**Background**

Chip packaging shops saw finished silicon wafers into chips. Many of their wafers need two cuts in each street, a shallow groove with one blade and then a full cut with another, and the shops now change machines between them. They want an automatic dual-spindle dicing saw that takes a cassette of wafers and returns it sawn. We expect to build 150 a year.

**Goals**

- Saw 200 mm wafers, 0.725 mm thick, on 0.1 mm tape, a whole cassette without an operator.
- Groove and cut through a full-width street, and be ready for the next, within 8 s at a feed of 60 mm/s.
- Place every cut within 0.005 mm of the street's middle.
- Hold the cutting depth within 0.02 mm as the blades wear.
- Run the blades at up to 40,000 rpm, with a cutting force of up to 5 N on each.
- Put wafers back in the cassette rinsed and dry. Nothing may touch a wafer's upper face except the blades, water and air.

**Constraints**

- Film frames: bore 250 mm, outside 296 mm, 276 mm across the flats, 1.2 mm thick.
- Cassettes: 25 slots, 278 mm wide, at 6.35 mm pitch.
- Hub blades: 55.56 mm diameter, 19.05 mm bore.
- With all covers shut, no more than 1,500 mm wide and 1,300 mm deep.
- No more than 1,500 kg, dry.
- The room is kept at 20 to 25 °C. It supplies 400 V three-phase at 16 A, compressed air at 6 bar, deionised water at 3 bar, chilled water, a drain and a 100 mm exhaust line.
- The cutting chamber must stay shut to the operator while a blade turns.
- We are a precision machine builder. Press tools and injection moulds are ruled out at this volume.

---

**Two cuts on one street**

I start with the 8 s. Cutting with one blade at a time takes two strokes of about 220 mm. At 60 mm/s that is 7.3 s, and two returns at 500 mm/s add 0.9 s, so it already misses. Both blades have to work in one stroke.

Spindles facing each other would give the shortest stroke, because each blade would work a different street. But each spindle is 472 mm long behind its blade. With the front blade at the wafer's front edge (y 130), its spindle would end at y = -342. The rear of the cabinet is at y 1,070, so the machine would be 1,412 mm deep against 1,300.

I therefore set the spindles side by side, 110 mm apart, both pointing forward. The chuck runs left under them: the first blade grooves and the second follows in the same street. The stroke is 200 + 110 + 2 × 10 = 330 mm, which takes 5.5 s, with 0.7 s for the return and about 0.2 s for lifting and lowering. The two spindle holders clear each other by 12 mm.

The chuck loads at x 830. To carry the wafer's edge 10 mm past the far blade at x 345, X travels 830 - 345 + 100 + 10 = 595 mm. A ball screw of 10 mm lead reaches 500 mm/s at the servo's 3,000 rpm.

One table moving in both X and Y would be simpler, but two blades never sit at exactly the same place on their hubs. Each spindle gets its own Y and Z. Y travels 225 mm for the 200 mm wafer.

**Keeping the cut in place**

A screw warms as it works. At 5 K above the bed, 200 mm of it grows by 200 × 5 × 11.5e-6 = 0.012 mm, more than twice the allowance. So Y is read from an optical scale on the bed, not from motor steps. A microscope on the first head finds the streets, and a direct-drive motor under the chuck turns the wafer to line them up.

Depth is taken from the blade itself. Its rim dips into a light-beam fork on the table, which shows how far it has worn. Z can go 1 mm below the height at which a new blade meets the chuck.

Everything in the cutting loop stands on one L-shaped grey-iron bed. A solid block of that outline would be 0.245 m³ × 7,200 = 1,760 kg, over the limit by itself. I make it a box with outer walls of 30 to 33 mm, a 40 mm top and seven cells open below. A welded box would damp less. The casting needs 1° of draft, 130 mm core holes between the cells, and raised pads with 5 mm of stock, so that the mill takes these, the four bolted ears and two edges, not the whole top.

The bed bolts to a chassis of 60 mm square tube. The spinner, cassette lift and hoods hang on a separate cage of 30 mm tube and solid bar, so their vibration reaches the bed mainly by way of the chassis.

**Spindles that reach into the water**

Motors, rails and screws should stay dry. Those of the heads stand behind the chamber's rear wall, and the spindle barrels and the microscope's arm reach through it. With Y fully forward the wall stands 286 mm behind the blade, and the 60 mm barrel runs to 292 mm. It overhangs its holder by 310 mm. With a second moment of about 410,000 mm⁴, 5 N bends it by 5 × 310³ / (3 × 193,000 × 410,000) = 0.0006 mm. A plastic shutter rides on each barrel and covers its slot in the wall.

Ball bearings could reach the speed, but they wear and would pass their vibration to a very thin blade. I choose air bearings: a hardened 420 stainless shaft with 34 mm journals in phosphor-bronze bushes, with a radial gap of 0.015 mm. The 32 mm rotor passes through the bushes, so the shaft is balanced complete with it. Pressing the bushes in closes their bores, so they are honed in line afterwards. Spent air leaves round the nose and keeps water out.

**Carrying the frame**

Rails, chuck and spinner in a row at 350 mm pitch would put the last station at x 1,530, outside the cabinet. I put them on three corners of a 350 mm square, with a turning arm at its middle. The cassette lift stands in front of the rails.

A gripper pulls a frame onto the rails, which centre it, and the arm swings it half a turn to the chuck. The suction cups sit on a 134 mm radius and are 11 mm wide, so their inner edge is at 128.5 mm, outside the frame's 125 mm bore. They touch only the frame.

The chuck holds the tape through porous alumina, with 0.08 N/mm² × 30,200 mm² = 2,400 N. Four clamps pull the frame 5 mm below the chuck's face. Each presses with about 0.12 N m / 0.018 m = 6.7 N, and whether that stretches every tape far enough is to be tested. Their fingers then lie 1.2 mm under that face, and the blades pass over them.

A second arm takes the sawn wafer back to the spinner. Its disc is also the spinner's lid, so one mechanism carries and covers. At 3,000 rpm the wafer's edge sees 314² × 0.1 = 9,900 m/s², which throws the water off. Four pendulums close over the frame by the spin alone, so the turning table needs no air line for clamps.

**Making and building 150 a year**

Bed, columns and spindle holders are iron castings. Saddles and Z plates are milled and ground C45. The pan and chamber wall are 304, laser-cut, folded and welded; the outer panels, console and tower are mostly powder-coated DC01 made the same way. These need no press tools, and no part I make needs an injection mould. The hoods are acrylic, bent hot. Most handling parts are milled aluminium. I buy the rails, ball screws, all motors but the spindles', drives, cylinders, valves, bellows, microscope and transformer.

The order follows access. The bed goes on the chassis, then the X axis, pan, chuck and chamber wall. The heads, complete with their spindles, slide in from the rear before the cage is lowered over them. The Y motors, switchgear, lift, spinner and handling follow, then console, panels and hoods.

**Check against the brief**

Four changes called for below are not yet in the model: its lift still lacks spare travel, it still has the air bushes and shaft as they were before stiffening, its second spindle still has a blade with the short rim, and its loader door still lacks the guard lock.

- Size: met. 1,355 mm of 1,500 wide over latches and hinges, and 1,175 mm of 1,300 deep over the keypad cover. The console's flap adds about 130 mm when folded down.
- Mass: estimated at 1,200 kg of the 1,500 allowed; to be weighed.
- Frames and cassettes: widths met, as the rails open to 282 mm and close to 276 mm. The height isn't shown, with nothing to spare at the lowest slot. It starts at z 745 and must rise 152 mm to the rails at z 897, which is the upper end of the lift's travel. That end must be raised by the errors in height, still to be added up. Running a whole cassette without an operator is to be tested.
- Blades: met. The seat is 19.04 mm for the 19.05 mm bore.
- Street time: about 6.4 s by calculation; to be tested.
- Cut position: to be tested. One full step of the Y motor is 0.025 mm, so its drive must settle between steps. The scale lies 232 mm below the cut, so a saddle that pitches by 10 microradians costs 0.0023 mm. A room 5 K warmer also stretches the bed and its scale by 200 × 5 × 10.5e-6 = 0.0105 mm across the wafer, so the microscope finds the streets again after every 20 mm of Y, in which they stray by only 20 × 5 × 10.5e-6 = 0.001 mm. The wafer lies under it at the start of each stroke, and the look must fit into the 1.6 s that the street time leaves. It must also take in the last groove and cut, to correct the Y of each blade: a barrel that warms by 1 K pushes its thrust bearing and blade forward by (310 - 44) × 1 × 17e-6 = 0.0045 mm, nearly the whole allowance.
- Depth: not met yet on the second spindle, and to be tested on both. Z has no scale, and one full motor step at 200 a turn is 0.01 mm, half the allowance. The blade's rim stands (55.56 - 54) / 2 = 0.78 mm out of its hub. Cutting through the wafer and 0.03 mm into the tape takes 0.755 mm, which leaves only 0.025 mm for wear, so the second spindle needs blades with a longer rim. How far so thin a rim can stand out before it bends in the cut has to be worked out with the blades' maker.
- Blade speed: not met yet. The drive is rated for 40,000 rpm, but the shaft's first critical speed is estimated at only 44,000, because it reaches through the wall. That is so close that the shaft could touch its bushes at full speed. Before release the air bushes, and if need be the shaft, must be stiffened until it is at least 1.2 × 40,000 = 48,000, and the speed tested.
- Cutting force: the barrel's share of the bending is 0.0006 mm; the whole head, and the 580 W that each motor must then give at full speed, are to be tested.
- Rinsed and dry: to be tested. The spinner's first vibration mode is estimated near 60 Hz and it turns at 50 Hz, so balance matters: unbalance acts 3.3 times as strongly, and its limit must be worked out before release.
- Upper face untouched: met by the cups, clamps, gripper and pendulums, which hold only the frame, outside a radius of 125 mm; the wafer ends at 100 mm. At the lowest Z the barrel still clears it by 0.5 mm.
- Supply: current met. 5,000 / (1.73 × 400) = 7.2 A, and even the transformer's full 7,500 VA is 10.8 A, of the room's 16 A. Air isn't shown: bearings and valves work at 5.5 of 6 bar, and the loss in filter and hoses has to be worked out. Both waters, the drain and the 100 mm exhaust have connections, but the buyer must still state their flows.
- Chamber shut: not met at the loader door. Both hoods stay locked until both inverters report standstill. The loader door is only switched, not locked; opening it cuts the power, but the blades coast and a hand could reach them. Before release it must get a guard lock that waits for the same standstill signal, so a change of cassette will wait for the blades to stop. Its place and its wiring have to be worked out: such a lock takes six wires, and the door's cable to the control board has four. A reach test round the partition behind that door is still to be done.

design.py (build123d, millimetres) builds the pieces and their assembly, and ends with product, the parts list, where each made piece names the folder of its shop programs. Its other words: bodies: what moves as one, the first standing still; joins: how the copies of a body hold; joints: a tree, each at 0 in the pose drawn; stops: copies that meet at the end of a range; couples: gears, screws, belts and cables; cables: drawn only; order: each copy with the way it comes from, and how far; show: about six seconds of the product at work; slings: cloth or cord fast to two bodies; bends: pressed aside as the other moves; yearly: how many are made in a year; spec: the ratings, loads, sizes and flows of such a product; drives: what moves each axis; tools: tool points with their payload; harnesses: wires and cables with their ends, holds and runs, cut to length. Part 1 of 13:

FILE: design.py
"""Fully automatic dicing saw with two parallel air spindles, for 200 mm wafers on film frames.

x runs right from the left side, y backward from the lower front panels, z up from the floor.
"""

import math
from typing import NamedTuple

from build123d import *


UP, DOWN, LEFT, RIGHT, FORE, AFT = (0, 0, 1), (0, 0, -1), (-1, 0, 0), (1, 0, 0), (0, -1, 0), (0, 1, 0)
BOTH = (-1, 1)
HOME = Location()
CUT = Mode.SUBTRACT

# ---------------------------------------------------------------- sizes

# Cabinet
WIDTH, DEPTH, HEIGHT = 1350, 1070, 1235
SKIRT_Z, BELT_Z, LEDGE_Z = 60, 535, 895  # lower edge of the panels, their seam, top of the ledge
HOOD_Y = 35  # front of tower, hoods and door
TOWER_X, MIDDLE_X, LOADER_X = 241, 672, 1015  # upright seams
ROOF_SEAM_Y = 409
SEAM = 1  # half the gap between two covers
BROW_R = 15  # upper front edge
THIN, SHEET, PANE = 1.5, 2, 5
PANEL_DEPTH, FRAME_INSET = 17.5, 20

# Chassis and cage
SILL, SILL_WALL, SILL_Z = 60, 8, 70  # walls are as thick as the screws that are tapped into them
TUBE, TUBE_WALL = 30, 4
SOLID_BARS = ("Spinner bar", "Upper spinner bar", "Lower lift bar", "Upper lift bar")
CHASSIS_Z = SILL_Z + SILL
POST_FOOT_T = 6
POST_Z = CHASSIS_Z + POST_FOOT_T
CAGE_Z = HEIGHT - PANE
TOP_RAIL_Z = CAGE_Z - TUBE
DECK_Z = 875  # underside of the decks
DECK_RAIL_Z = DECK_Z - TUBE
LEDGE_RAIL_Z = LEDGE_Z - SHEET - TUBE
WAIST_Z, LATCH_Z, DOOR_SILL_Z = 600, 461, 578
LEFT_POST_X, MID_POST_X, CONSOLE_POST_X, SPLIT_POST_X, RIGHT_POST_X = FRAME_INSET, MIDDLE_X - TUBE, 979, 1000, 1296
FRONT_POST_Y, BAY_Y, MID_POST_Y, CROSS_Y, NICHE_POST_Y, REAR_POST_Y = FRAME_INSET, 345, 470, 770, 915, DEPTH - FRAME_INSET - TUBE
TOP_BEAM_Y, UPPER_POST_Y = MID_POST_Y - TUBE, 640
RAFTER_X = (335, 515)
FEET = [(553, 50), (1300, 130), (50, 230), (50, 940), (553, 1020), (1230, 1020)]
ANCHOR_X = (160, 987)

# Stations: chuck, spinner and centring rails lie on a square about the turning arm
STATION_PITCH = 350
CHUCK_X, CHUCK_Y, CHUCK_Z = 830, 230, 885
SPINNER_Y, ALIGN_X = CHUCK_Y + STATION_PITCH, CHUCK_X + STATION_PITCH
PIVOT_X, PIVOT_Y = CHUCK_X + STATION_PITCH / 2, CHUCK_Y + STATION_PITCH / 2
ARM_REACH = STATION_PITCH / math.sqrt(2)
TRANSFER_Z = 897  # underside of a film frame on the centring rails

# Wafer 200, film frame 200 and hub blade
WAFER_D, WAFER_T, TAPE_T = 200, 0.725, 0.1
RING_BORE, RING_D, RING_FLATS, RING_T = 250, 296, 276, 1.2
BLADE_D, BLADE_BORE = 55.56, 19.05

# Bed
BED_X0, BED_X1, BED_WING_X = 140, 960, 632
BED_Y0, BED_Y1, BED_REAR_Y = 85, 375, 940
BED_Z0, BED_Z1 = 140, 615
BED_WALL, BED_TOP, BED_RIB, BED_EAR = 30, 40, 24, 40
BED_BOLTS = [(115, 150), (115, 880), (990, 230), (662, 880)]
SCREW_Z = 645  # axis of the X and Y ball screws
SCREW_DROP = 25  # from a carriage's underside to its screw, and from there to the supports' seat
MOTOR_SEAT, MOTOR_PLATE_T = 76, 12  # from the screw's shoulder to the motor plate
NUT_BLOCK_L, NUT_SEAT, TROUGH = 40, 28.1, 36
CARRIAGE_Z, CARRIAGE_T = SCREW_Z + SCREW_DROP, 30
SHOULDER_H = 2.5  # the edge that a master rail is pushed against
BUMPER_D, BUMPER_BORE, BUMPER_L = 30, 15.6, 22
SCALE_OUT, SCALE_SEAT, SCALE_SPAN, READER_H = 54, 8, (90, 345), 16  # linear scales, from the Y screws

# Castings and ports
DRAFT, CAST_STOCK, BED_STOCK = 1, 3, 5
G_EIGHTH, G_EIGHTH_PITCH = 9.73, 0.907
GALLERY_D, PORT_D, PORT_L = 4, 5, 7  # drilled passages, and M5 ports for push-in fittings

# X axis, theta and chuck
X_TRAVEL, X_LEAD = 595, 10
TABLE_HALF_X, TABLE_HALF_Y = 85, 103
THETA_FOOT_Z, THETA_Z, THETA_D, THETA_H = 715, 735, 150, 100
COVER_Z, COVER_HALF = 822, 88  # table cover between the bellows
BELLOWS_W, BELLOWS_H, BELLOWS_FOLD, BELLOWS_FLANGE, BELLOWS_SHUT = 300, 70, 25, 6, 72
HUB_Z, CROSS_T, CHUCK_BASE_T = 845, 8, 14
CHUCK_SEAT_Z = HUB_Z + CROSS_T + CHUCK_BASE_T
CHUCK_D, POROUS_D, POROUS_T, CHUCK_BOSS_D = 208, 196, 6, 70  # wafer chuck 200
RING_DROP = 5  # the clamps hold the film frame below the chuck's face
CLAMP_R, CLAMP_Z = 152, 872
CLAMP_SHAFT_D, CLAMP_FLAT, FINGER_LUG = 5, 2, (16, 22)
POST_HALF, STEM_D, STEM_Z, STEM_SEAT_Z = 90, 20, 711, 850  # rotary joint through the theta motor
PILOT_PLAY, POST_PILOT, HUB_PILOT = 0.04, 4, 2  # post and hub are centred on the theta motor
UPSTAND_D, UPSTAND_H = 170, 8  # on the table cover, inside the hub's skirt
VACUUM_PORT_Z, AIR_PORT_Z, STEM_SEAL_Z, CLAMP_AIR_Z = 707, 723, (837.2, 845), 841
CHUCK_PIN_R, CHUCK_RECESS, VACUUM_GROOVE = 80, 6, 2
HEIGHT_SENSOR = (-152, 110, 862)

# Water pan and chamber
PAN_X0, PAN_X1, PAN_HALF, PAN_Z0, PAN_Z1 = 22, CHUCK_X + COVER_HALF + BELLOWS_SHUT + SHEET, 178, 690, 845
PAN_END_X = CHUCK_X - X_TRAVEL - COVER_HALF - BELLOWS_SHUT
COAMING_HALF, COAMING_Z = 120, 790
PAN_BOSSES = [(170, 1), (550, 1), (930, 1), (930, -1)]  # x, and the side of the X axis
LINER_Y, LINER_Z = CHUCK_Y + PAN_HALF - SHEET, 830
DRAIN_D, PAN_DRAIN = 38, (49, 290)
BOWL_DRAIN_D, BOWL_DRAIN, BOWL_EXHAUST, EXHAUST_RISE = 25, (0, 115), (55, 100), 35
DRAIN_X, DRAIN_BEND, SPIGOT_L = 104, 57, 50
DRAIN_LINE = [(*PAN_DRAIN, PAN_Z0), (*PAN_DRAIN, 576), (DRAIN_X, 420, 574), (DRAIN_X, REAR_POST_Y - 3, 566)]  # it falls toward the rear
DUCT_X, DUCT_Z, DUCT_D = 140, 1120, 100

# Cutting heads; sideways sizes count outward from the spindle
SPINDLE_X, HEAD_SIDE = (455, 345), (1, -1)
BLADE_Y, SPINDLE_Z = 325, 933
Y_RANGE, Y_LEAD, Z_RANGE, Z_LEAD = (-205, 20), 5, (-21.2, 10), 2  # a new blade meets the chuck at -20.2; the rest is for its wear
HOLDER_BACK, HOLDER_HALF, HOLDER_L = 380, 48, 140
HOLDER_Y = BLADE_Y + HOLDER_BACK
Z_PLATE_T, Z_PLATE_HALF, Z_SHOULDER = 18, 72, 1005
Z_SCREW_OUT = HOLDER_HALF + Z_PLATE_T + SCREW_DROP
COLUMN_BACK, COLUMN_HALF, COLUMN_RIB_Y, COLUMN_FOOT = 131, 75, 58, CARRIAGE_Z + CARRIAGE_T
Y_SCREW_OUT, Y_GAUGE = 67.5, 87.5
SCOPE_X, SCOPE_HALF, SCOPE_ARM_Z, SCOPE_ARM_H = 580, 25, 979, 48
SHUTTER, SHUTTER_T, SHUTTER_PLAY, SHUTTER_RANGE = (106, 136), 3, 0.15, (-22, 11)  # it rides on a barrel and covers the slot in the liner
SHUTTER_PINS, SHUTTER_PIN_D, WIPER_GRIP = [(-43, -32), (43, -32), (-43, 26), (43, 26)], 5, 0.2

# Air spindle; lengths count back from the blade
BARREL_D, BARREL_FLAT, MOTOR_D, STATOR_D, ROTOR_D, SLEEVE_D = 60, 25.5, 84, 60, 30, 32
JACKET_D, CHANNEL_D, END_CAP_D, BOLT_CIRCLE, NOSE_CIRCLE = 68, 64, 94, 76, 51
NECK_D, COLLAR_D, JOURNAL_D, BUSH_D, THRUST_D = 20, 44, 34, 42, 45  # the rotor passes the bushes, so the shaft is balanced complete
AIR_GAP, SPINDLE_RPM, GROUND_FIT = 0.015, 40000, 0.04  # the fit is the play of its spigots and the interference of its bushes and jacket
NOSE_AT, BARREL_AT, COLLAR_AT, COLLAR_END, FLANGE_AT, MOTOR_AT, MOTOR_END, CAP_END = 16, 30, 40, 48, 292, 302, 450, 472
BUSH_L, REAR_BUSH_L, BUSH_GAP, BUSH_LAND = 60, 36, 8, 7  # two short rear bushes, vented between, carry the overhung rotor
STATOR_AT, STATOR_L, STATOR_SLOTS, SLEEVE_SHRINK = 335, 36, 12, 0.06
PAD_T, RESERVOIR_D, JET_D, JETS, JET_INSET, THRUST_JET_CIRCLE = 4, 38, 0.4, 8, 9, 40  # 64 feed holes pass 65 l/min at 5.5 bar
CAP_RESERVOIR_D, CAP_JET_CIRCLE = 31, 33.5
VENT_D, VENTS = 5, [(-14, 14), (14, 14)]  # in the end cap, for the air that the last bush blows into the motor
SPIGOT_END, AIR_AT, SPIGOT_SEALS, NOSE_SEAL_AT = 320, 310.5, (305.5, 316), 38
JACKET_SPAN, JACKET_SEALS, CHANNEL_AT, CHANNEL_W, CHANNEL_PITCH, CHANNELS = (321, 415), (325, 411), 336, 12, 16, 5
GALLERIES = ((90, AIR_AT), (0, CHANNEL_AT), (180, CHANNEL_AT + (CHANNELS - 1) * CHANNEL_PITCH))  # angle and mouth: bearing air, coolant in, coolant out
TAIL_END, BRUSH_D, BRUSH_L, BRUSH_SPRING_L, GLAND_AT = 387, 4, 70, 9, (0, -20)
BRUSH_BOSS_D, BRUSH_BOSS_AT = 14, 410
NOZZLE_PIVOT, BLADE_COVER_HALF = (4, 33), 45
NOZZLE_SWING, NOZZLE_STOP_R, NOZZLE_STOP_ANGLE = 70, 8.5, 145

# Cassette lift
LIFT_RANGE, LIFT_LEAD = (-60, 152), 5
PLATFORM_Z, PLATFORM_T, APRON_Z = 725, 10, 591
CASSETTE_Y, CASSETTE_HALF, CASSETTE_WALL, CASSETTE_L, CASSETTE_H = 199, 143, 9, 274, 192
SLOTS, SLOT_PITCH, FIRST_SLOT, SLOT_W, SLOT_SPAN = 25, 6.35, 20, 2.4, 278  # frame slots 200
TIE_HALF, TIE_H, NEST_DEEP, NEST_PLAY = 15, 12, 2, 0.2  # the sides and the tie stand in a nest in the platform
FRAME_STOP_T, FRAME_STOP_W, FRAME_STOP_Y, FRAME_STOP_Z = 6, 10, -80, (14, 182)
LIFT_ARM_X, LIFT_ARM_T = 74, 10

# Handling and spinner
ALIGN_DECK_T = 10
ALIGN_Z = DECK_Z + ALIGN_DECK_T
CENTRING_X, CENTRING_Y, CENTRING_STROKE = 85, 535, 3
JAW_Y, JAW_STROKE, GRIPPER_RANGE = 347, 2, (-17, 383)
CUP_R, CUP_H, DISC_T = 134, 17, 3  # at the end of their strokes the cups are pressed 1.3 onto the frame
ARM_DISC_Z, ARM_DISC_D, ARM_T, ARM_STROKE, ARM_SHAFT_D = 972, 280, 18, 75, 20
ARM_MOTOR_Z, ARM_PORT_Z = 660, 830
SWING_R, SWING_Z = ARM_REACH + RING_D / 2 + 3, (950, 1010)  # room that the arm sweeps with its tubes and a frame
LID_Z, LID_D, LID_STROKE, LID_RAIL_Z = 1022, 304, 125, 1150
WELL_D, BOWL_Z = 306, 740
MOUTH_D, GASKET_T, GASKET_SQUEEZE = 300, 3, 1  # the lid shuts on a collar round the bowl's mouth
WEIR_Y, WEIR_H, WAY_D = 765, 12, 14  # a weir keeps drips from the cable ways and the switchgear under the deck
SPINNER_STROKE, SPINNER_MOTOR_Z, SPINNER_TABLE_T = 60, 660, 18
SPINNER_Z = CHUCK_Z - SPINNER_STROKE
SPINNER_LEDGE_T, SPINNER_BEARING, SPINNER_BEARING_Z, BEARING_GRIP = 7, (25, 37, 7), 785, 0.01
PENDULUM_R, PENDULUM_DROP, PENDULUM_T, PENDULUM_BORE, PENDULUM_SWING, FORK_W = 141.5, 9, 6, 3.1, 18, 14  # frame clamps of the spinner

# Console
CONSOLE_W, CONSOLE_Y, CONSOLE_Z0, CONSOLE_Z1 = 1012, -100, 612, 853
LEDGE_R, LEDGE_EDGE_Z = 25, 857
NICHE_X0, NICHE_X1, NICHE_Z, JAMB_T = 27, 945, 805, 6
FLAP_GAP, FLAP_L, FLAP_RIM, FLAP_ROOT_Y, FLAP_Z = 2, 183, 12, -49, 615
FLAP_PIVOT_Y, FLAP_PIVOT_Z, FLAP_STOP_R, FLAP_STOP_ANGLE = -72, 643, 16, -10
FLAP_PIN_D, FLAP_PIN_THREAD, FLAP_CATCH_H = 8, 6, 14
GAUGE_PANEL_AT, GAUGE_PANEL_W, GAUGE_PANEL_H, GAUGE_TILT, WEDGE_T = (66, -45, 617), 354, 141, 15, 14
READOUTS = [(78, 101), (120, 101), (162, 101), (204, 101), (257, 101)]
GAUGES = [(126, 37), (190, 37), (254, 37)]
REGULATOR, KEY_SWITCH, PILOT_LAMP, START_BUTTON, COOLANT_METER = (57, 40), (319, 89), (319, 55), (319, 22), (29, 96)
KEYPAD = (646, 922, -70, 5)
KEYPAD_COVER_X, KEYPAD_COVER_W, COVER_STOP_D = 315, 308, 10
STOP_BUTTON = (968, -30)
CARD_DRIVE = (47, 673)
SERVICE_WINDOW = (732, 934, 642, 790)

# Tower, hoods and door
TOWER_REAR_Y, METER_WALL_Y = 465, 58
METER_WINDOW = (26, 213, 1104, 1214)
METER_X, METER_PITCH, METER_Z, METER_PLACES = 39, 23, 1158, (0, 1, 3, 4, 5, 7)
NICHE_METER_X, NICHE_METER_Z = (467, 491), 708
CARD_POCKET = (44, 202, 904, 981)
CUT_HINGE_Y, TABLE_HINGE_Y = 415, 235
HINGE_PITCH = 149.5
CUT_HINGE_X, TABLE_HINGE_X = ((x - HINGE_PITCH, x, x + HINGE_PITCH) for x in (456.5, 843.5))
DOUBLER_L, DOUBLER_T, HINGE_BAR_T, LEAF_T, LEAF_HALF = 55, 4, 5, 4, 19  # under the rear edge of each hood, and under the cutting hood's hinges
HOOD_RIB_X, HOOD_HANDLE_Z, HOOD_HANDLE_PITCH = 533, 956, 96
DOOR_Z0, DOOR_Z1, DOOR_HINGE_Z = 581, 1173, (640, 1120)
DOOR_HANDLE, DOOR_HANDLE_PITCH = (1052, 793), 192
DOOR_POST_X, DOOR_POST_Y = 1320, 44
HOOD_SWING, DOOR_SWING = 162.5, 209.5  # until they lie back

# Services
INVERTER_Y, INVERTER_Z = 923, (770, 985)
CHAIN_X, CHAIN_TRAY_T, CARRIER_T = 126, 5, 3
CHAIN_Z = BED_Z1 + CHAIN_TRAY_T
CABLE_BAR_Z, CABINET_BAR_Z = 500, 598
TRANSFORMER_AT, TRANSFORMER_SIZE = (1183, 707), (276, 384, 450)
SHELF_Z, STANDOFF_H = 638, 8
SERVICE_X, AIR_PLATE_X = 88, 118  # faces of the plates behind the left panel
ELECTRIC_Y = CROSS_Y + TUBE + 3  # face of the switchgear plate
ELECTRIC_FLOOR_Z = SILL_Z + 5
SENSOR_L, SERVO_L, STEPPER_L, BRAKE_MOTOR_L, SMALL_MOTOR_L, GEARED_MOTOR_L = 45, 100, 76, 91, 48, 80
SENSOR_GAP, SENSOR_NUT_AT, SENSOR_NUT_T = 1, 19, 4  # before and behind a home sensor's face


class Guide(NamedTuple):
    """A profile rail and its block."""

    width: float
    height: float
    waist: float
    pitch: float
    hole: float
    head: float
    sink: float
    top: float
    gap: float
    block_w: float
    block_l: float
    steel_l: float
    along: float
    across: float
    thread: int
    deep: float


RAIL_20 = Guide(20, 17.5, 14.6, 60, 6, 9.5, 8.5, 30, 4.6, 44, 77.5, 50.5, 36, 32, 5, 6)
RAIL_15 = Guide(15, 15, 11, 60, 4.5, 7.5, 5.3, 28, 4.3, 34, 61.4, 39.4, 26, 26, 4, 5)
MINI_15 = Guide(15, 10, 12.6, 40, 3.5, 6, 4.5, 16, 4, 32, 42.1, 26.7, 20, 25, 3, 4)


class Motor(NamedTuple):
    """A motor with a square flange."""

    side: float
    pitch: float
    hole: float
    flange: float
    pilot: float
    pilot_h: float
    shaft: float
    shaft_l: float


SERVO_60 = Motor(60, 49.5, 5.5, 7.5, 50, 3, 14, 30)
NEMA_23 = Motor(56.4, 47.14, 5.1, 5, 38.1, 1.6, 8, 21)
NEMA_17 = Motor(42, 31, 3, 0, 22, 2, 8, 28)
SHAFT_FLAT = 1  # on the shafts that a set screw drives


class GuidedCylinder(NamedTuple):
    width: float
    thick: float
    length: float
    rods: float
    rod_d: float
    plate: float
    holes: tuple
    switches: tuple  # where the piston stands at each end of its stroke


LID_CYLINDER = GuidedCylinder(64, 30, 158, 23, 10, 8, (-104, -124), (-145, LID_STROKE - 145))
SPINNER_CYLINDER = GuidedCylinder(93, 42, 98, 32, 16, 10, (-20, -70), (-85, SPINNER_STROKE - 85))


class Chain(NamedTuple):
    """A drag chain about the middle of its bend: its legs run along y, the fixed one below."""

    width: float
    height: float
    cheek: float
    pitch: float
    radius: float
    fixed: float
    moving: float
    seat: float  # from the moving leg's middle to the face of the carrier that its bracket is screwed to
    screws: float  # from that leg's end


LEFT_CHAIN = Chain(73, 35, 8, 46, 125, 184, 138, 21.5, -27)
TOP_CHAIN = Chain(73, 35, 8, 46, 75, 46, 138, 21.5, -27)
TABLE_CHAIN = Chain(48, 23, 5.5, 35, 125, 350, 35, -9.5, 32)
BRACKET_L, BRACKET_T, COMB_L = 30, 5.5, 16  # at a chain's fixed end
LUG_T, LUG_ROOT = 3, 22  # of the bracket at its moving end


class ORing(NamedTuple):
    """An O-ring, and the groove that squeezes it by about a fifth."""

    bore: float
    cord: float
    deep: float
    wide: float


JACKET_SEAL, NOSE_SEAL, GALLERY_SEAL = ORing(65, 1.5, 1.15, 2.15), ORing(43, 1, 0.78, 1.5), ORing(4, 1, 0.8, 1.3)
STEM_SEAL, VACUUM_SEAL, CHUCK_SEAL = ORing(16, 2, 1.7, 2.65), ORing(14, 2, 1.6, 2.8), ORing(80, 2, 1.6, 2.8)

PITCH = {3: 0.5, 4: 0.7, 5: 0.8, 6: 1, 8: 1.25, 10: 1.5, 12: 1.75, 16: 2}
CLEARANCE = {3: 3.4, 4: 4.5, 5: 5.5, 6: 6.6, 8: 9, 10: 11, 12: 13.5}
CAP_HEAD = {3: 5.5, 4: 7, 5: 8.5, 6: 10, 8: 13, 10: 16, 12: 18}
CAP_KEY = {3: 2.5, 4: 3, 5: 4, 6: 5, 8: 6, 10: 8, 12: 10}
BUTTON_KEY = {3: 2, 4: 2.5, 5: 3, 6: 4}
DOWEL_3, DOWEL_6, IRON_DOWEL_6 = 2.97, 5.98, 6.03  # reamed seats of pins: pressed, but bonded in cast iron


# ---------------------------------------------------------------- places


def pose(at, z=UP, x=None):
    """A place whose z points along z; where that is level, its y points up."""
    if x is None:
        x = Vector(UP).cross(Vector(z)) if abs(z[2]) < 0.9 else RIGHT
    return Location(Plane(origin=at, x_dir=x, z_dir=z))


def spot(place, point=(0, 0, 0)):
    return [round(v, 4) for v in (place * Pos(*point)).position]


def heading(place, way=UP):
    return [round(v, 6) for v in (place * Pos(*way)).position - place.position]


def circle(d, count, z, start=0):
    turns = [math.radians(start + 360 * k / count) for k in range(count)]
    return [(d / 2 * math.cos(a), d / 2 * math.sin(a), z) for a in turns]


def grid(xs, ys, zs):
    many = lambda v: v if isinstance(v, (tuple, list)) else (v,)
    return [(x, y, z) for x in many(xs) for y in many(ys) for z in many(zs)]


def pair(half, middle=0):
    return (middle - half, middle + half)


def in_face(seal, top):
    """Where an O-ring lies in the groove of a face that looks up."""
    return Pos(0, 0, top - seal.deep / 2)


FIXINGS = []


class Fixing:
    """Like screws on one joint. Their heads bear at the points and look along way; the shank runs free for grip, and sink is the counterbore.
    Those on moving bodies, and the plugs, are set with thread locker."""

    def __init__(self, kind, d, length, grip, way, points, frames=HOME, body="frame", sink=0, captive=False):
        self.kind, self.d, self.length, self.grip, self.body, self.sink = kind.split()[-1].title(), d, length, grip, body, sink
        self.piece = f"{kind} screw M{d}x{length}"
        self.places = [frame * pose(p, way) for frame in (frames if isinstance(frames, list) else [frames]) for p in points]
        before = sum(len(f.places) for f in FIXINGS if f.piece == self.piece)
        self.names = [f"{self.piece}-{before + k + 1}" for k in range(len(self.places))]
        if not captive:
            FIXINGS.append(self)


def rail_holes(guide, length):
    count = int((length - 14) // guide.pitch) + 1
    return [length / 2 + (k - (count - 1) / 2) * guide.pitch for k in range(count)]


def block_holes(guide, y):
    return grid(pair(guide.across / 2), y, pair(guide.along / 2))


class Stage:
    """A ball screw axis on two rails. Its frame lies at the screw's shoulder, z along the thread, y away from the seat."""

    def __init__(self, frame, on, moves, guide, motor, gauge, rail_from, rail_l, middle, spread, nut, thread, plate_t, floating=True):
        self.frame, self.on, self.moves, self.guide, self.gauge = frame, on, moves, guide, gauge
        self.rail_from, self.rail_l, self.middle, self.thread = rail_from, rail_l, middle, thread
        seat, top, motor_z = SCREW_DROP - guide.top, SCREW_DROP + plate_t, -MOTOR_SEAT - MOTOR_PLATE_T
        self.rails = [frame * Pos(x, seat, rail_from) for x in pair(gauge)]
        self.blocks = [frame * Pos(x, seat, z) for z in sorted(set(pair(spread, middle))) for x in pair(gauge)]
        self.carriage = frame * Pos(0, SCREW_DROP, middle)
        self.nut, self.far_end = frame * Pos(0, 0, nut), frame * Pos(0, 0, thread + 4)
        self.bumpers = [frame, frame * Pos(0, 0, thread - BUMPER_L - 6.5)][: 1 + floating]
        self.coupling, self.motor = frame * Pos(0, 0, -78), frame * Pos(0, 0, motor_z)
        d, under = guide.thread, guide.height - guide.sink
        length = {30: 25, 18: 16, 12: 12}[plate_t]
        grip = length - guide.deep + 1
        self.rail_screws = Fixing("Cap", d, 20, under, AFT, grid(0, under, rail_holes(guide, rail_l)), self.rails, on)
        self.nut_screws = Fixing("Cap", 5, 20, 10, DOWN, circle(38, 4, -10, 45), self.nut, moves)
        feet = grid(pair(23), 10, (-21, -8)) + grid(pair(23), 10, thread + 4) * floating
        self.support_screws = Fixing("Cap", 6, 45, 35, AFT, feet, frame, on)
        self.plate_screws = Fixing("Cap", 5, 25, MOTOR_PLATE_T, DOWN, grid(pair(38), -33, 0), self.motor, on)
        self.motor_screws = Fixing("Cap", 4, 16, motor.flange, DOWN, grid(pair(motor.pitch / 2), pair(motor.pitch / 2), -motor.flange), self.motor, on)
        self.block_screws = Fixing("Cap", d, length, grip, AFT, block_holes(guide, guide.top + grip), self.blocks, moves, plate_t - grip)
        length = 20 if length == 16 else length
        self.nut_block_screws = Fixing("Cap", 5, length, length - 7, AFT, grid(pair(16), SCREW_DROP + length - 7, (18, 33)), self.nut, moves, top - SCREW_DROP - length + 7)


SLIDE_AXIS, SLIDE_TOP, SLIDE_RAIL_FROM, SLIDE_HALF, SLIDE_SENSOR, SLIDE_BRACKET_T = 34, 50, 32, 25, (11.5, 22), 12


class Slide:
    """A handling axis: a screw stepper and one miniature rail. Its frame lies on the seat under the motor's face, z along the travel."""

    def __init__(self, frame, on, moves, rail_l, middle, home):
        self.frame, self.on, self.moves, self.rail_l = frame, on, moves, rail_l
        self.span = home + SLIDE_HALF + SENSOR_GAP + SENSOR_NUT_AT
        self.rail, self.block = frame * Pos(0, 0, SLIDE_RAIL_FROM), frame * Pos(0, 0, middle)
        self.motor, self.nut = frame * Pos(0, SLIDE_AXIS, 0), frame * Pos(0, SLIDE_AXIS, middle - SLIDE_HALF)
        self.far_end = frame * Pos(0, 0, self.span - SLIDE_BRACKET_T)
        self.bush = frame * pose((0, SLIDE_AXIS, self.span), DOWN)
        self.sensor = frame * pose((*SLIDE_SENSOR, self.span - SENSOR_NUT_AT), DOWN)
        under = MINI_15.height - MINI_15.sink
        self.rail_screws = Fixing("Cap", 3, 10, under, AFT, grid(0, under, rail_holes(MINI_15, rail_l)), self.rail, on)
        self.foot_screws = Fixing("Cap", 4, 12, 7, AFT, grid(pair(13), 7, 21), [frame, self.far_end], on)
        self.motor_screws = Fixing("Cap", 3, 16, 12, UP, grid(pair(NEMA_17.pitch / 2), pair(NEMA_17.pitch / 2), 12), self.motor, on)
        self.nut_screws = Fixing("Cap", 3, 10, 5, DOWN, grid(pair(11.5), 0, -5), self.nut, moves)
        self.block_screws = Fixing("Cap", 3, 30, 27, AFT, block_holes(MINI_15, MINI_15.top + 27), self.block, moves, 7)
        self.load_screws = Fixing("Cap", 4, 12, 6, AFT, grid(pair(12), SLIDE_TOP + 6, pair(19)), self.block, moves, 4.5)


# Welded members: lowest corner, direction
SILL_FAR_X, SILL_FAR_Y, SILL_IN = WIDTH - FRAME_INSET - SILL, DEPTH - FRAME_INSET - SILL, FRAME_INSET + SILL
BEARER_X = (90, 622, 970)
CHASSIS = {
    "Front sill": ((FRAME_INSET, FRAME_INSET, SILL_Z), RIGHT, WIDTH - 2 * FRAME_INSET),
    "Left sill": ((FRAME_INSET, SILL_IN, SILL_Z), AFT, SILL_FAR_Y - SILL_IN),
    "Left bearer": ((BEARER_X[0], SILL_IN, SILL_Z), AFT, SILL_FAR_Y - SILL_IN),
    "Middle bearer": ((BEARER_X[1], SILL_IN, SILL_Z), AFT, SILL_FAR_Y - SILL_IN),
    "Right bearer": ((BEARER_X[2], SILL_IN, SILL_Z), AFT, SILL_FAR_Y - SILL_IN),
    "Rear sill": ((FRAME_INSET, SILL_FAR_Y, SILL_Z), RIGHT, WIDTH - 2 * FRAME_INSET),
    "Loader sill": ((SILL_FAR_X, SILL_IN, SILL_Z), AFT, MID_POST_Y + TUBE - SILL_IN),
    "Corner sill": ((SILL_FAR_X, NICHE_POST_Y, SILL_Z), AFT, SILL_FAR_Y - NICHE_POST_Y),
    "Loader cross sill": ((BEARER_X[2] + SILL, MID_POST_Y + TUBE - SILL, SILL_Z), RIGHT, SILL_FAR_X - BEARER_X[2] - SILL),
    "Middle cross sill": ((BEARER_X[1] + SILL, CROSS_Y + TUBE - SILL, SILL_Z), RIGHT, BEARER_X[2] - BEARER_X[1] - SILL),
}
DOOR_RAIL_Z = DOOR_SILL_Z - SHEET - TUBE
POSTS = {  # corner, top, and the way its foot points
    "Front left post": (LEFT_POST_X, FRONT_POST_Y, LEDGE_RAIL_Z, RIGHT),
    "Console post": (CONSOLE_POST_X, FRONT_POST_Y, LEDGE_RAIL_Z, RIGHT),
    "Front right post": (RIGHT_POST_X, FRONT_POST_Y, DOOR_RAIL_Z, LEFT),
    "Left post": (LEFT_POST_X, MID_POST_Y, CAGE_Z, AFT),
    "Middle post": (MID_POST_X, MID_POST_Y, DECK_Z, AFT),
    "Split post": (SPLIT_POST_X, MID_POST_Y, DECK_RAIL_Z, AFT),
    "Bay post": (RIGHT_POST_X, BAY_Y, DECK_RAIL_Z, FORE),
    "Right post": (RIGHT_POST_X, MID_POST_Y, DECK_RAIL_Z, FORE),
    "Niche post": (RIGHT_POST_X, NICHE_POST_Y, DECK_RAIL_Z, AFT),
    "Rear left post": (LEFT_POST_X, REAR_POST_Y, CAGE_Z, FORE),
    "Rear middle post": (MID_POST_X, REAR_POST_Y, CAGE_Z, RIGHT),
    "Rear split post": (SPLIT_POST_X, REAR_POST_Y, CAGE_Z, RIGHT),
    "Rear right post": (RIGHT_POST_X, REAR_POST_Y, DECK_RAIL_Z, LEFT),
}


def across(post, next_post, y, z):
    return ((post + TUBE, y, z), RIGHT, next_post - post - TUBE)


def backward(x, post, next_post, z):
    return ((x, post + TUBE, z), AFT, next_post - post - TUBE)


LIFT_RAIL_Z, SPINNER_RAIL_Z = (410, 775), (515, 655)  # middles
CAGE = {
    **{name: ((x, y, POST_Z), UP, top - POST_Z) for name, (x, y, top, _) in POSTS.items()},
    "Latch bar": across(LEFT_POST_X, CONSOLE_POST_X, FRONT_POST_Y, LATCH_Z - TUBE / 2),
    "Loader latch bar": across(CONSOLE_POST_X, RIGHT_POST_X, FRONT_POST_Y, LATCH_Z - TUBE / 2),
    "Bay side bar": backward(RIGHT_POST_X, FRONT_POST_Y, BAY_Y, LATCH_Z - TUBE / 2),
    "Door bar": ((CONSOLE_POST_X + TUBE, FRONT_POST_Y, DOOR_RAIL_Z), RIGHT, WIDTH - PANE - CONSOLE_POST_X - TUBE),
    "Ledge bar": ((LEFT_POST_X, FRONT_POST_Y, LEDGE_RAIL_Z), RIGHT, CONSOLE_POST_X + TUBE - LEFT_POST_X),
    "Waist bar": backward(LEFT_POST_X, MID_POST_Y, REAR_POST_Y, WAIST_Z),
    "Spinner bar": across(MID_POST_X, SPLIT_POST_X, MID_POST_Y, SPINNER_RAIL_Z[0] - TUBE / 2),
    "Upper spinner bar": across(MID_POST_X, SPLIT_POST_X, MID_POST_Y, SPINNER_RAIL_Z[1] - TUBE / 2),
    "Lower lift bar": across(SPLIT_POST_X, RIGHT_POST_X, MID_POST_Y, LIFT_RAIL_Z[0] - TUBE / 2),
    "Upper lift bar": across(SPLIT_POST_X, RIGHT_POST_X, MID_POST_Y, LIFT_RAIL_Z[1] - TUBE / 2),
    "Middle deck bar": backward(MID_POST_X, MID_POST_Y, REAR_POST_Y, DECK_RAIL_Z),
    "Split deck bar": ((SPLIT_POST_X, TOP_BEAM_Y, DECK_RAIL_Z), AFT, REAR_POST_Y - TOP_BEAM_Y),
    "Right deck bar": ((RIGHT_POST_X, BAY_Y, DECK_RAIL_Z), AFT, REAR_POST_Y + TUBE - BAY_Y),
    "Bay deck bar": across(SPLIT_POST_X, RIGHT_POST_X, BAY_Y, DECK_RAIL_Z),
    "Cross deck bar": across(MID_POST_X, SPLIT_POST_X, CROSS_Y, DECK_RAIL_Z),
    "Rear deck bar": across(MID_POST_X, SPLIT_POST_X, REAR_POST_Y, DECK_RAIL_Z),
    "Loader rear bar": across(SPLIT_POST_X, RIGHT_POST_X, REAR_POST_Y, DECK_RAIL_Z),
    "Top beam": ((LEFT_POST_X, TOP_BEAM_Y, TOP_RAIL_Z), RIGHT, SPLIT_POST_X + TUBE - LEFT_POST_X),
    "Left top bar": backward(LEFT_POST_X, MID_POST_Y, REAR_POST_Y, TOP_RAIL_Z),
    "Upper middle post": ((MID_POST_X, UPPER_POST_Y, DECK_Z), UP, TOP_RAIL_Z - DECK_Z),
    "Middle top bar": backward(MID_POST_X, TOP_BEAM_Y, REAR_POST_Y, TOP_RAIL_Z),
    "Split top bar": backward(SPLIT_POST_X, TOP_BEAM_Y, REAR_POST_Y, TOP_RAIL_Z),
    "Rear top bar": across(LEFT_POST_X, MID_POST_X, REAR_POST_Y, TOP_RAIL_Z),
    "Short rear top bar": across(MID_POST_X, SPLIT_POST_X, REAR_POST_Y, TOP_RAIL_Z),
    "Left rafter": backward(RAFTER_X[0], TOP_BEAM_Y, REAR_POST_Y, TOP_RAIL_Z),
    "Right rafter": backward(RAFTER_X[1], TOP_BEAM_Y, REAR_POST_Y, TOP_RAIL_Z),
    "Rear cable bar": across(LEFT_POST_X, MID_POST_X, REAR_POST_Y, CABLE_BAR_Z),
    "Middle cable bar": backward(MID_POST_X, MID_POST_Y, REAR_POST_Y, CABLE_BAR_Z),
    "Cabinet bar": across(MID_POST_X, SPLIT_POST_X, REAR_POST_Y, CABINET_BAR_Z),
}
MEMBERS = {**CHASSIS, **CAGE}
LIKE_MEMBERS = {  # members of one length are one piece, drilled in one jig for all their places
    "Front post": ("Front left post", "Console post"),
    "Deck post": ("Split post", "Bay post", "Right post", "Niche post", "Rear right post"),
    "Rear post": ("Rear middle post", "Rear split post"),
    "Lift bar": ("Lower lift bar", "Upper lift bar"),
    "Side bar": ("Middle deck bar", "Left top bar", "Middle cable bar"),
    "Rear bar": ("Rear top bar", "Rear cable bar"),
    "Cross bar": ("Cross deck bar", "Rear deck bar"),
    "Short rear bar": ("Short rear top bar", "Cabinet bar"),
    "Spinner bar": ("Spinner bar", "Upper spinner bar"),
    "Rafter": ("Left rafter", "Right rafter", "Middle top bar"),
}


def member_box(name):
    corner, way, length = MEMBERS[name]
    return [(c, c + (length if w else SILL if name in CHASSIS else TUBE)) for c, w in zip(corner, way)]


def member_at(name):
    way = MEMBERS[name][1]
    return pose([low if w else (low + high) / 2 for (low, high), w in zip(member_box(name), way)], way)


def mid(post):
    return post + TUBE / 2


POST_FEET_AT = [pose((mid(x), mid(y), CHASSIS_Z), UP, way) for x, y, _, way in POSTS.values()]
POST_BOLTS = Fixing("Cap", 8, 16, POST_FOOT_T, UP, [(33, 0, POST_FOOT_T)], POST_FEET_AT)
FEET_AT = [Pos(x, y, 0) for x, y in FEET]
ANCHORS_AT = [Pos(x, 0, 0) for x in ANCHOR_X]
ANCHOR_BOLTS = Fixing("Cap", 8, 16, 5, DOWN, [(0, 62, SILL_Z - 5)], ANCHORS_AT)
ROOF_ARM_X = (690, 997)
SIDE_BAR_Y = (530, 990)  # its tapped holes
ROOF_ARMS_AT = [Pos(x, TOP_BEAM_Y, CAGE_Z) for x in ROOF_ARM_X]
BED_FIX = Fixing("Cap", 12, 60, BED_EAR, UP, [(x, y, CHASSIS_Z + BED_EAR) for x, y in BED_BOLTS])
BED_BOSSES_AT = [Pos(x, y, SILL_Z) for x, y in BED_BOLTS]

# Ball screw axes
X_STAGE = Stage(pose((BED_X0 + MOTOR_SEAT, CHUCK_Y, SCREW_Z), RIGHT), "frame", "table", RAIL_20, SERVO_60,
                gauge=80, rail_from=-71, rail_l=780, middle=CHUCK_X - BED_X0 - MOTOR_SEAT, spread=45, nut=630, thread=700, plate_t=CARRIAGE_T)
Y_STAGES = [Stage(pose((x + side * Y_SCREW_OUT, BED_REAR_Y - MOTOR_SEAT, SCREW_Z), FORE), "frame", f"saddle {k}", RAIL_20, NEMA_23,
                  gauge=Y_GAUGE, rail_from=-26, rail_l=480, middle=124, spread=75, nut=55, thread=330, plate_t=CARRIAGE_T)
            for k, x, side in zip((1, 2), SPINDLE_X, HEAD_SIDE)]
Z_STAGES = [Stage(pose((x + side * Z_SCREW_OUT, HOLDER_Y, Z_SHOULDER), DOWN, (0, -side, 0)), f"saddle {k}", f"head {k}", RAIL_15, NEMA_23,
                  gauge=52, rail_from=-35, rail_l=220, middle=Z_SHOULDER - SPINDLE_Z, spread=45, nut=47, thread=120, plate_t=Z_PLATE_T, floating=False)
            for k, x, side in zip((1, 2), SPINDLE_X, HEAD_SIDE)]
LIFT_SCREW_Y, LIFT_SHOULDER_Z, LIFT_PLATE_T = 430, 470, 12
LIFT_STAGE = Stage(pose((ALIGN_X, LIFT_SCREW_Y, LIFT_SHOULDER_Z), UP, LEFT), "frame", "lift", RAIL_20, NEMA_23,
                   gauge=52, rail_from=-5, rail_l=380, middle=140, spread=0, nut=100, thread=330, plate_t=LIFT_PLATE_T)
STAGES = [X_STAGE, *Y_STAGES, LIFT_STAGE, *Z_STAGES]
BED_STAGES = [X_STAGE, *Y_STAGES]
MOTORS_AT = [stage.motor * Rot(0, 0, turn) for stage, turn in zip(STAGES, (180, 0, 0, 0, 180, 0))]  # turned for their leads
HOME_SWITCHES_AT = [stage.frame * Pos(33, -SCREW_DROP, 40) for stage in BED_STAGES]  # beside the nut block
HOME_SWITCH_FIX = Fixing("Cap", 3, 16, 6, AFT, [(0, 6, -14)], HOME_SWITCHES_AT)
NUT_SENSORS_AT = [stage.frame * pose((0, -21, 33), AFT) for stage in STAGES[3:]]  # under the nut's flange
Z_STOPS_AT = [stage.nut * pose((18, -SCREW_DROP - 10, NUT_BLOCK_L - Z_RANGE[0] + 3.1), AFT) for stage in Z_STAGES]
SCALES_AT = [stage.frame * Pos(-side * SCALE_OUT, SCALE_SEAT, 0) for stage, side in zip(Y_STAGES, HEAD_SIDE)]
READERS_AT = [stage.carriage * Pos(-side * SCALE_OUT, 0, 0) for stage, side in zip(Y_STAGES, HEAD_SIDE)]
READER_FIX = [Fixing("Cap", 3, 30, 24, AFT, grid(0, 24, pair(9)), place, f"saddle {k}", 6) for k, place in zip((1, 2), READERS_AT)]

# Table, theta and chuck, about the chuck's axis
TABLE = Pos(CHUCK_X, CHUCK_Y, 0)
THETA_AT, ON_CHUCK = TABLE * Pos(0, 0, THETA_Z), TABLE * Pos(0, 0, CHUCK_Z - RING_DROP + TAPE_T)
THETA_BASE_HOLES, THETA_FACE_HOLES = circle(130, 4, 0, 45), circle(90, 4, THETA_H, 15)
THETA_FIX = Fixing("Cap", 6, 16, 8, DOWN, circle(130, 4, -8, 45), THETA_AT, "table", 27)
THETA_POST_FIX = Fixing("Cap", 6, 25, 15, UP, grid(pair(75), pair(86), THETA_FOOT_Z), TABLE, "table", 2)
TABLE_COVER_FIX = Fixing("Button", 3, 8, SHEET, UP, circle(161, 4, COVER_Z + SHEET, 45), TABLE, "table")
HUB_FIX = Fixing("Cap", 6, 16, 3.5, UP, circle(90, 4, THETA_H + 3.5, 15), THETA_AT, "chuck", 6.5)
CHUCK_BASE_FIX = Fixing("Cap", 5, 25, 16, UP, circle(120, 3, CHUCK_SEAT_Z - 6, 45), TABLE, "chuck", 6)
CLAMPS_AT = [TABLE * Rot(0, 0, a) * Pos(CLAMP_R, 0, CLAMP_Z) for a in (0, 90, 180, 270)]
CLAMP_FOOT = HUB_Z + CROSS_T - CLAMP_Z
CLAMP_FIX = Fixing("Cap", 4, 16, CROSS_T, DOWN, grid(-14, pair(8), CLAMP_FOOT - CROSS_T), CLAMPS_AT, "chuck")
FINGER_FIX = [Fixing("Set", 3, 4, 0, DOWN, [(0, sum(FINGER_LUG) / 2, -CLAMP_FLAT - 4)], place, f"clamp {k}") for k, place in enumerate(CLAMPS_AT, 1)]
HEIGHT_SENSOR_AT = TABLE * Pos(HEIGHT_SENSOR)
SENSOR_LEAD_HOLE = (-78, 92)  # in the table cover, sealed with silicone
HEIGHT_SENSOR_FIX = Fixing("Cap", 3, 16, 12, RIGHT, grid(12, pair(5), 6), HEIGHT_SENSOR_AT, "table")

# Pan, bellows and chamber liner
PAN = Pos(0, CHUCK_Y, 0)
PAN_AT = pose((PAN_X0, CHUCK_Y + PAN_HALF, PAN_Z0), DOWN)
PAN_FIX = Fixing("Button", 4, 12, SHEET, UP, [(x, side * 114, PAN_Z0 + SHEET) for x, side in PAN_BOSSES], PAN)
DRIP_Y = CHUCK_Y - PAN_HALF + 2 * SHEET
DRIP_FIX = Fixing("Button", 4, 6, SHEET, AFT, [(140, DRIP_Y, LINER_Z + 7)])  # the pan's front left corner hangs on the ledge
LEFT_BELLOWS_L = CHUCK_X - COVER_HALF - PAN_END_X
LEFT_BELLOWS_AT, RIGHT_BELLOWS_AT = pose((PAN_END_X, CHUCK_Y, COVER_Z), RIGHT), pose((PAN_X1 - SHEET, CHUCK_Y, COVER_Z), LEFT)
BELLOWS_HOLES = grid(pair(100), -12, 0)
BELLOWS_FIX = Fixing("Button", 4, 6, SHEET, DOWN, grid(pair(100), -12, -SHEET), [LEFT_BELLOWS_AT, RIGHT_BELLOWS_AT])
BELLOWS_FRAMES_AT = [TABLE * pose((s * COVER_HALF, 0, COVER_Z), (s, 0, 0)) for s in BOTH]
BELLOWS_FRAME_X = pair(135)
BELLOWS_FRAME_FIX = Fixing("Button", 3, 8, SHEET, AFT, grid(BELLOWS_FRAME_X, SHEET, BELLOWS_FLANGE / 2), BELLOWS_FRAMES_AT, "table")
LINER_FIX = Fixing("Button", 4, 6, SHEET, AFT, grid((80, 400, 650), LINER_Y + SHEET, LINER_Z + 7))

# Heads: HEADS lie at the blades' centres, SPINDLES likewise with z along the shaft
HEADS = [Pos(x, BLADE_Y, SPINDLE_Z) for x in SPINDLE_X]
SPINDLES = [pose((x, BLADE_Y, SPINDLE_Z), AFT) for x in SPINDLE_X]
SADDLES = [Pos(x, HOLDER_Y, 0) for x in SPINDLE_X]
HOLDERS = [pose((x, HOLDER_Y, SPINDLE_Z), UP, (side, 0, 0)) for x, side in zip(SPINDLE_X, HEAD_SIDE)]
NOZZLE_PIVOTS = [head * pose((BLADE_COVER_HALF, *NOZZLE_PIVOT), RIGHT) for head in HEADS]
NOZZLE_STOPS = [pivot * Rot(0, 0, NOZZLE_STOP_ANGLE) * Pos(NOZZLE_STOP_R, 0, -6) for pivot in NOZZLE_PIVOTS]
SHUTTERS_AT = [pose((x, LINER_Y - SHEET, SPINDLE_Z), FORE) for x in SPINDLE_X]
SHUTTER_PINS_AT = [place * Pos(p) for place in SHUTTERS_AT for p in SHUTTER_PINS]


def on_heads(*screws, frames, body="head", sink=0):
    return [Fixing(*screws, frame, f"{body} {k}", sink) for k, frame in zip((1, 2), frames)]


HOLDER_FIX = on_heads("Cap", 6, 25, 15, LEFT, grid(HOLDER_HALF - 15, pair(20), pair(60)), frames=HOLDERS, sink=2)
HOLDER_CLAMP = on_heads("Cap", 6, 25, 13, LEFT, grid(-12, pair(51), 59), frames=HOLDERS, sink=10)
COLUMN_FIX = [Fixing("Cap", 8, 35, 21, DOWN, [(side * x, y, COLUMN_FOOT - 21) for x, y in ((113, -58), (113, 20), (112, 130), (160, 0), (160, COLUMN_RIB_Y))], place, f"saddle {k}", 9)
              for k, side, place in zip((1, 2), HEAD_SIDE, SADDLES)]
NOSE_FIX = on_heads("Cap", 3, 16, 10, DOWN, circle(NOSE_CIRCLE, 4, NOSE_AT + 4, 45), frames=SPINDLES, sink=4)
BARREL_FIX = on_heads("Cap", 4, 16, MOTOR_AT - FLANGE_AT, DOWN, circle(BOLT_CIRCLE, 4, FLANGE_AT, 45), frames=SPINDLES)

END_CAP_FIX = on_heads("Cap", 4, 20, 11, UP, circle(BOLT_CIRCLE, 4, MOTOR_END + 11, 45), frames=SPINDLES, sink=11)
BRUSH_FIX = on_heads("Set", 5, 6, 0, UP, [(0, 0, CAP_END)], frames=SPINDLES)
SPINDLE_PORTS = [Rot(0, 0, angle) * Pos(BOLT_CIRCLE / 2, 0, 0) for angle, _ in GALLERIES]
BLADE_COVER_FIX = on_heads("Cap", 3, 10, 6, FORE, grid(pair(8), NOSE_AT - 6, 24), frames=HEADS)
DETECTOR_FIX = on_heads("Cap", 3, 16, 10, UP, grid(pair(14), 0, 52), frames=HEADS)
FLANGE_FIX = on_heads("Left-hand cap", 5, 12, 3, DOWN, [(0, 0, -9)], frames=SPINDLES, body="spindle", sink=2.5)
NOZZLE_X, NOZZLE_Z, NOZZLE_D, REAR_NOZZLE_Y, FRONT_NOZZLE_Y = 38, -22, 6, 8, -20
REAR_PORT, FRONT_PORT, SHOWER_PORT = pose((NOZZLE_X, NOSE_AT, 19), AFT, UP), pose((NOZZLE_X, -28, 15), FORE, UP), pose((26, 0, 42), UP, AFT)
SCOPE_AT = Pos(SCOPE_X, BLADE_Y, SCOPE_ARM_Z)
SCOPE_ARM_AT = Pos(SPINDLE_X[0] + HOLDER_HALF, HOLDER_Y - Z_PLATE_HALF, SCOPE_ARM_Z)
SCOPE_ARM_FIX = Fixing("Cap", 6, 25, 13, FORE, grid(Z_PLATE_T / 2, -13, (-1, 18)), SCOPE_ARM_AT, "head 1")
SCOPE_FIX = Fixing("Cap", 6, 45, 35, FORE, grid(0, SCOPE_HALF - 35, pair(14)), SCOPE_AT, "head 1", 2 * SCOPE_HALF - 35)
HOSE_POST, HOSE_POST_L = (-28, 6, 32), 100  # on the blade cover

# Drag chains: head 2's lies beside the bed, head 1's hangs under the roof, the table's lies on the front sill
CHAIN_AT = Pos(CHAIN_X, 710, CHAIN_Z + LEFT_CHAIN.height / 2 + LEFT_CHAIN.radius)
BRIDGE_Z = TOP_RAIL_Z + 12
TOP_CHAIN_AT = Pos(SPINDLE_X[0], 690, BRIDGE_Z - TOP_CHAIN.height / 2 - TOP_CHAIN.radius) * Rot(0, 180, 0)
TABLE_CHAIN_AT = Pos(CHUCK_X, 48, CHASSIS_Z + TABLE_CHAIN.height / 2 + TABLE_CHAIN.radius) * Rot(0, 0, 90)
CHAINS = ((LEFT_CHAIN, CHAIN_AT, "saddle 2"), (TOP_CHAIN, TOP_CHAIN_AT, "saddle 1"), (TABLE_CHAIN, TABLE_CHAIN_AT, "table"))
CARRIER_Z = CHAIN_Z + LEFT_CHAIN.height + 2 * LEFT_CHAIN.radius + 1  # the faces that the lines are tied to
TOP_CARRIER_Z = BRIDGE_Z - TOP_CHAIN.height - 2 * TOP_CHAIN.radius - 1
LEFT_TAB, TOP_TAB = (164, 888), (498, 896)  # where the heads' cables are tied clear of their chains
TABLE_CARRIER_Y, TABLE_CARRIER_Z, TABLE_RAMP = 74, 385, ((124, 662), (74, 630))
CHAIN_TRAY_FIX = Fixing("Button", 4, 12, CHAIN_TRAY_T, UP, grid(167, (480, 900), CHAIN_Z))
CHAIN_FIX, TOP_CHAIN_FIX, TABLE_CHAIN_FIX = (
    Fixing("Button", 5, 12, BRACKET_T, UP, grid(pair(10), chain.fixed + 16, BRACKET_T - chain.radius - chain.height / 2), place) for chain, place, _ in CHAINS)
CHAIN_ENDS_AT = [place * Pos(0, chain.moving, chain.radius) * Rot(0, 180 * (chain.seat < 0), 0) for chain, place, _ in CHAINS]
CHAIN_END_FIX = [Fixing("Button", 4, length, length - CARRIER_T, UP, grid(pair(chain.width / 2 - 8), chain.screws, abs(chain.seat) + length - CARRIER_T), place, body)
                 for (chain, _, body), place, length in zip(CHAINS, CHAIN_ENDS_AT, (6, 6, 8))]
CHAIN_CARRIER_FIX = [Fixing("Cap", 5, 12, CARRIER_T, AFT, grid((side * 121, side * 104), COLUMN_HALF + CARRIER_T, z), place, f"saddle {k}")
                     for k, side, place, z in zip((1, 2), HEAD_SIDE, SADDLES, (1000, 882))]
TABLE_CARRIER_FIX = Fixing("Cap", 4, 12, CARRIER_T, FORE, grid((-73, -46), -TABLE_HALF_Y - CARRIER_T, 681), TABLE, "table")

# Cassette lift and cassette
LIFT_ARMS_AT = [Pos(ALIGN_X + s * (LIFT_ARM_X + LIFT_ARM_T / 2), 0, 0) for s in BOTH]
LIFT_PLATE_Y = LIFT_SCREW_Y - SCREW_DROP
LIFT_COLUMN_FIX = Fixing("Cap", 6, 16, 8, FORE, grid(pair(27, ALIGN_X), MID_POST_Y - 8, LIFT_RAIL_Z), sink=7)
LIFT_ARM_FIX = [Fixing("Cap", 5, 20, LIFT_ARM_T, (s, 0, 0), grid(ALIGN_X + s * (LIFT_ARM_X + LIFT_ARM_T), LIFT_PLATE_Y - LIFT_PLATE_T / 2, (570, 650)), body="lift") for s in BOTH]
CASSETTE = Pos(ALIGN_X, CASSETTE_Y, PLATFORM_Z)
CASSETTE_SIDES = [CASSETTE, CASSETTE * Rot(0, 0, 180)]
PLATFORM_FIX = Fixing("Cap", 5, 12, 4, UP, grid(pair(LIFT_ARM_X + LIFT_ARM_T / 2), pair(60), -6), CASSETTE, "lift", 6 + NEST_DEEP)
APRON_FIX = Fixing("Button", 3, 8, THIN, FORE, grid(pair(100), -CASSETTE_L / 2 - THIN, -PLATFORM_T / 2), CASSETTE, "lift")
LOCATORS_AT = [CASSETTE * Pos(x, -95, NEST_DEEP) for x in pair(82)]  # for the smaller cassette of 150 wafers
SPARE_HOLES = [(s * x, y) for s in BOTH for x in (48, 60) for y in (-60, 28, 43)]  # for the locating pins of other cassettes
LOCATOR_FIX = Fixing("Cap", 4, 12, 5, UP, grid(pair(8), 0, 5), LOCATORS_AT, "lift", 5)
FRAME_STOPS_AT = [CASSETTE * Pos(side * (CASSETTE_HALF - CASSETTE_WALL - FRAME_STOP_T / 2), FRAME_STOP_Y, 0) for side in (1, -1)]
BRIDGE_AT = CASSETTE * Pos(0, 0, CASSETTE_H - 10)
CASSETTE_FIX = Fixing("Cap", 4, 16, 4.5, RIGHT, grid(CASSETTE_HALF - 4.5, pair(TIE_HALF - 6), TIE_H / 2) + grid(CASSETTE_HALF - 4.5, pair(35), CASSETTE_H - 6), CASSETTE_SIDES, "lift", 4.5)
CARRY_HANDLES_AT = [BRIDGE_AT * Pos(x, 0, 8) for x in (-25, 35)]
CARRY_HANDLE_FIX = Fixing("Button", 3, 8, 3, UP, grid(0, pair(25), 3), CARRY_HANDLES_AT, "lift")

# Handling
GRIPPER_SLIDE = Slide(pose((1008, 968, ALIGN_Z), FORE), "frame", "gripper", rail_l=460, middle=448, home=465)
LID_SLIDE = Slide(pose((MIDDLE_X + PANE, 985, LID_RAIL_Z), FORE, DOWN), "frame", "lid arm", rail_l=410, middle=65, home=415)
ARM_SLIDE = Slide(pose((1052, MID_POST_Y - 10, 500), UP, LEFT), "frame", "arm lift", rail_l=140, middle=145, home=145)
SLIDES, SLIDE_LEADS = [GRIPPER_SLIDE, LID_SLIDE, ARM_SLIDE], (20, 20, 2)
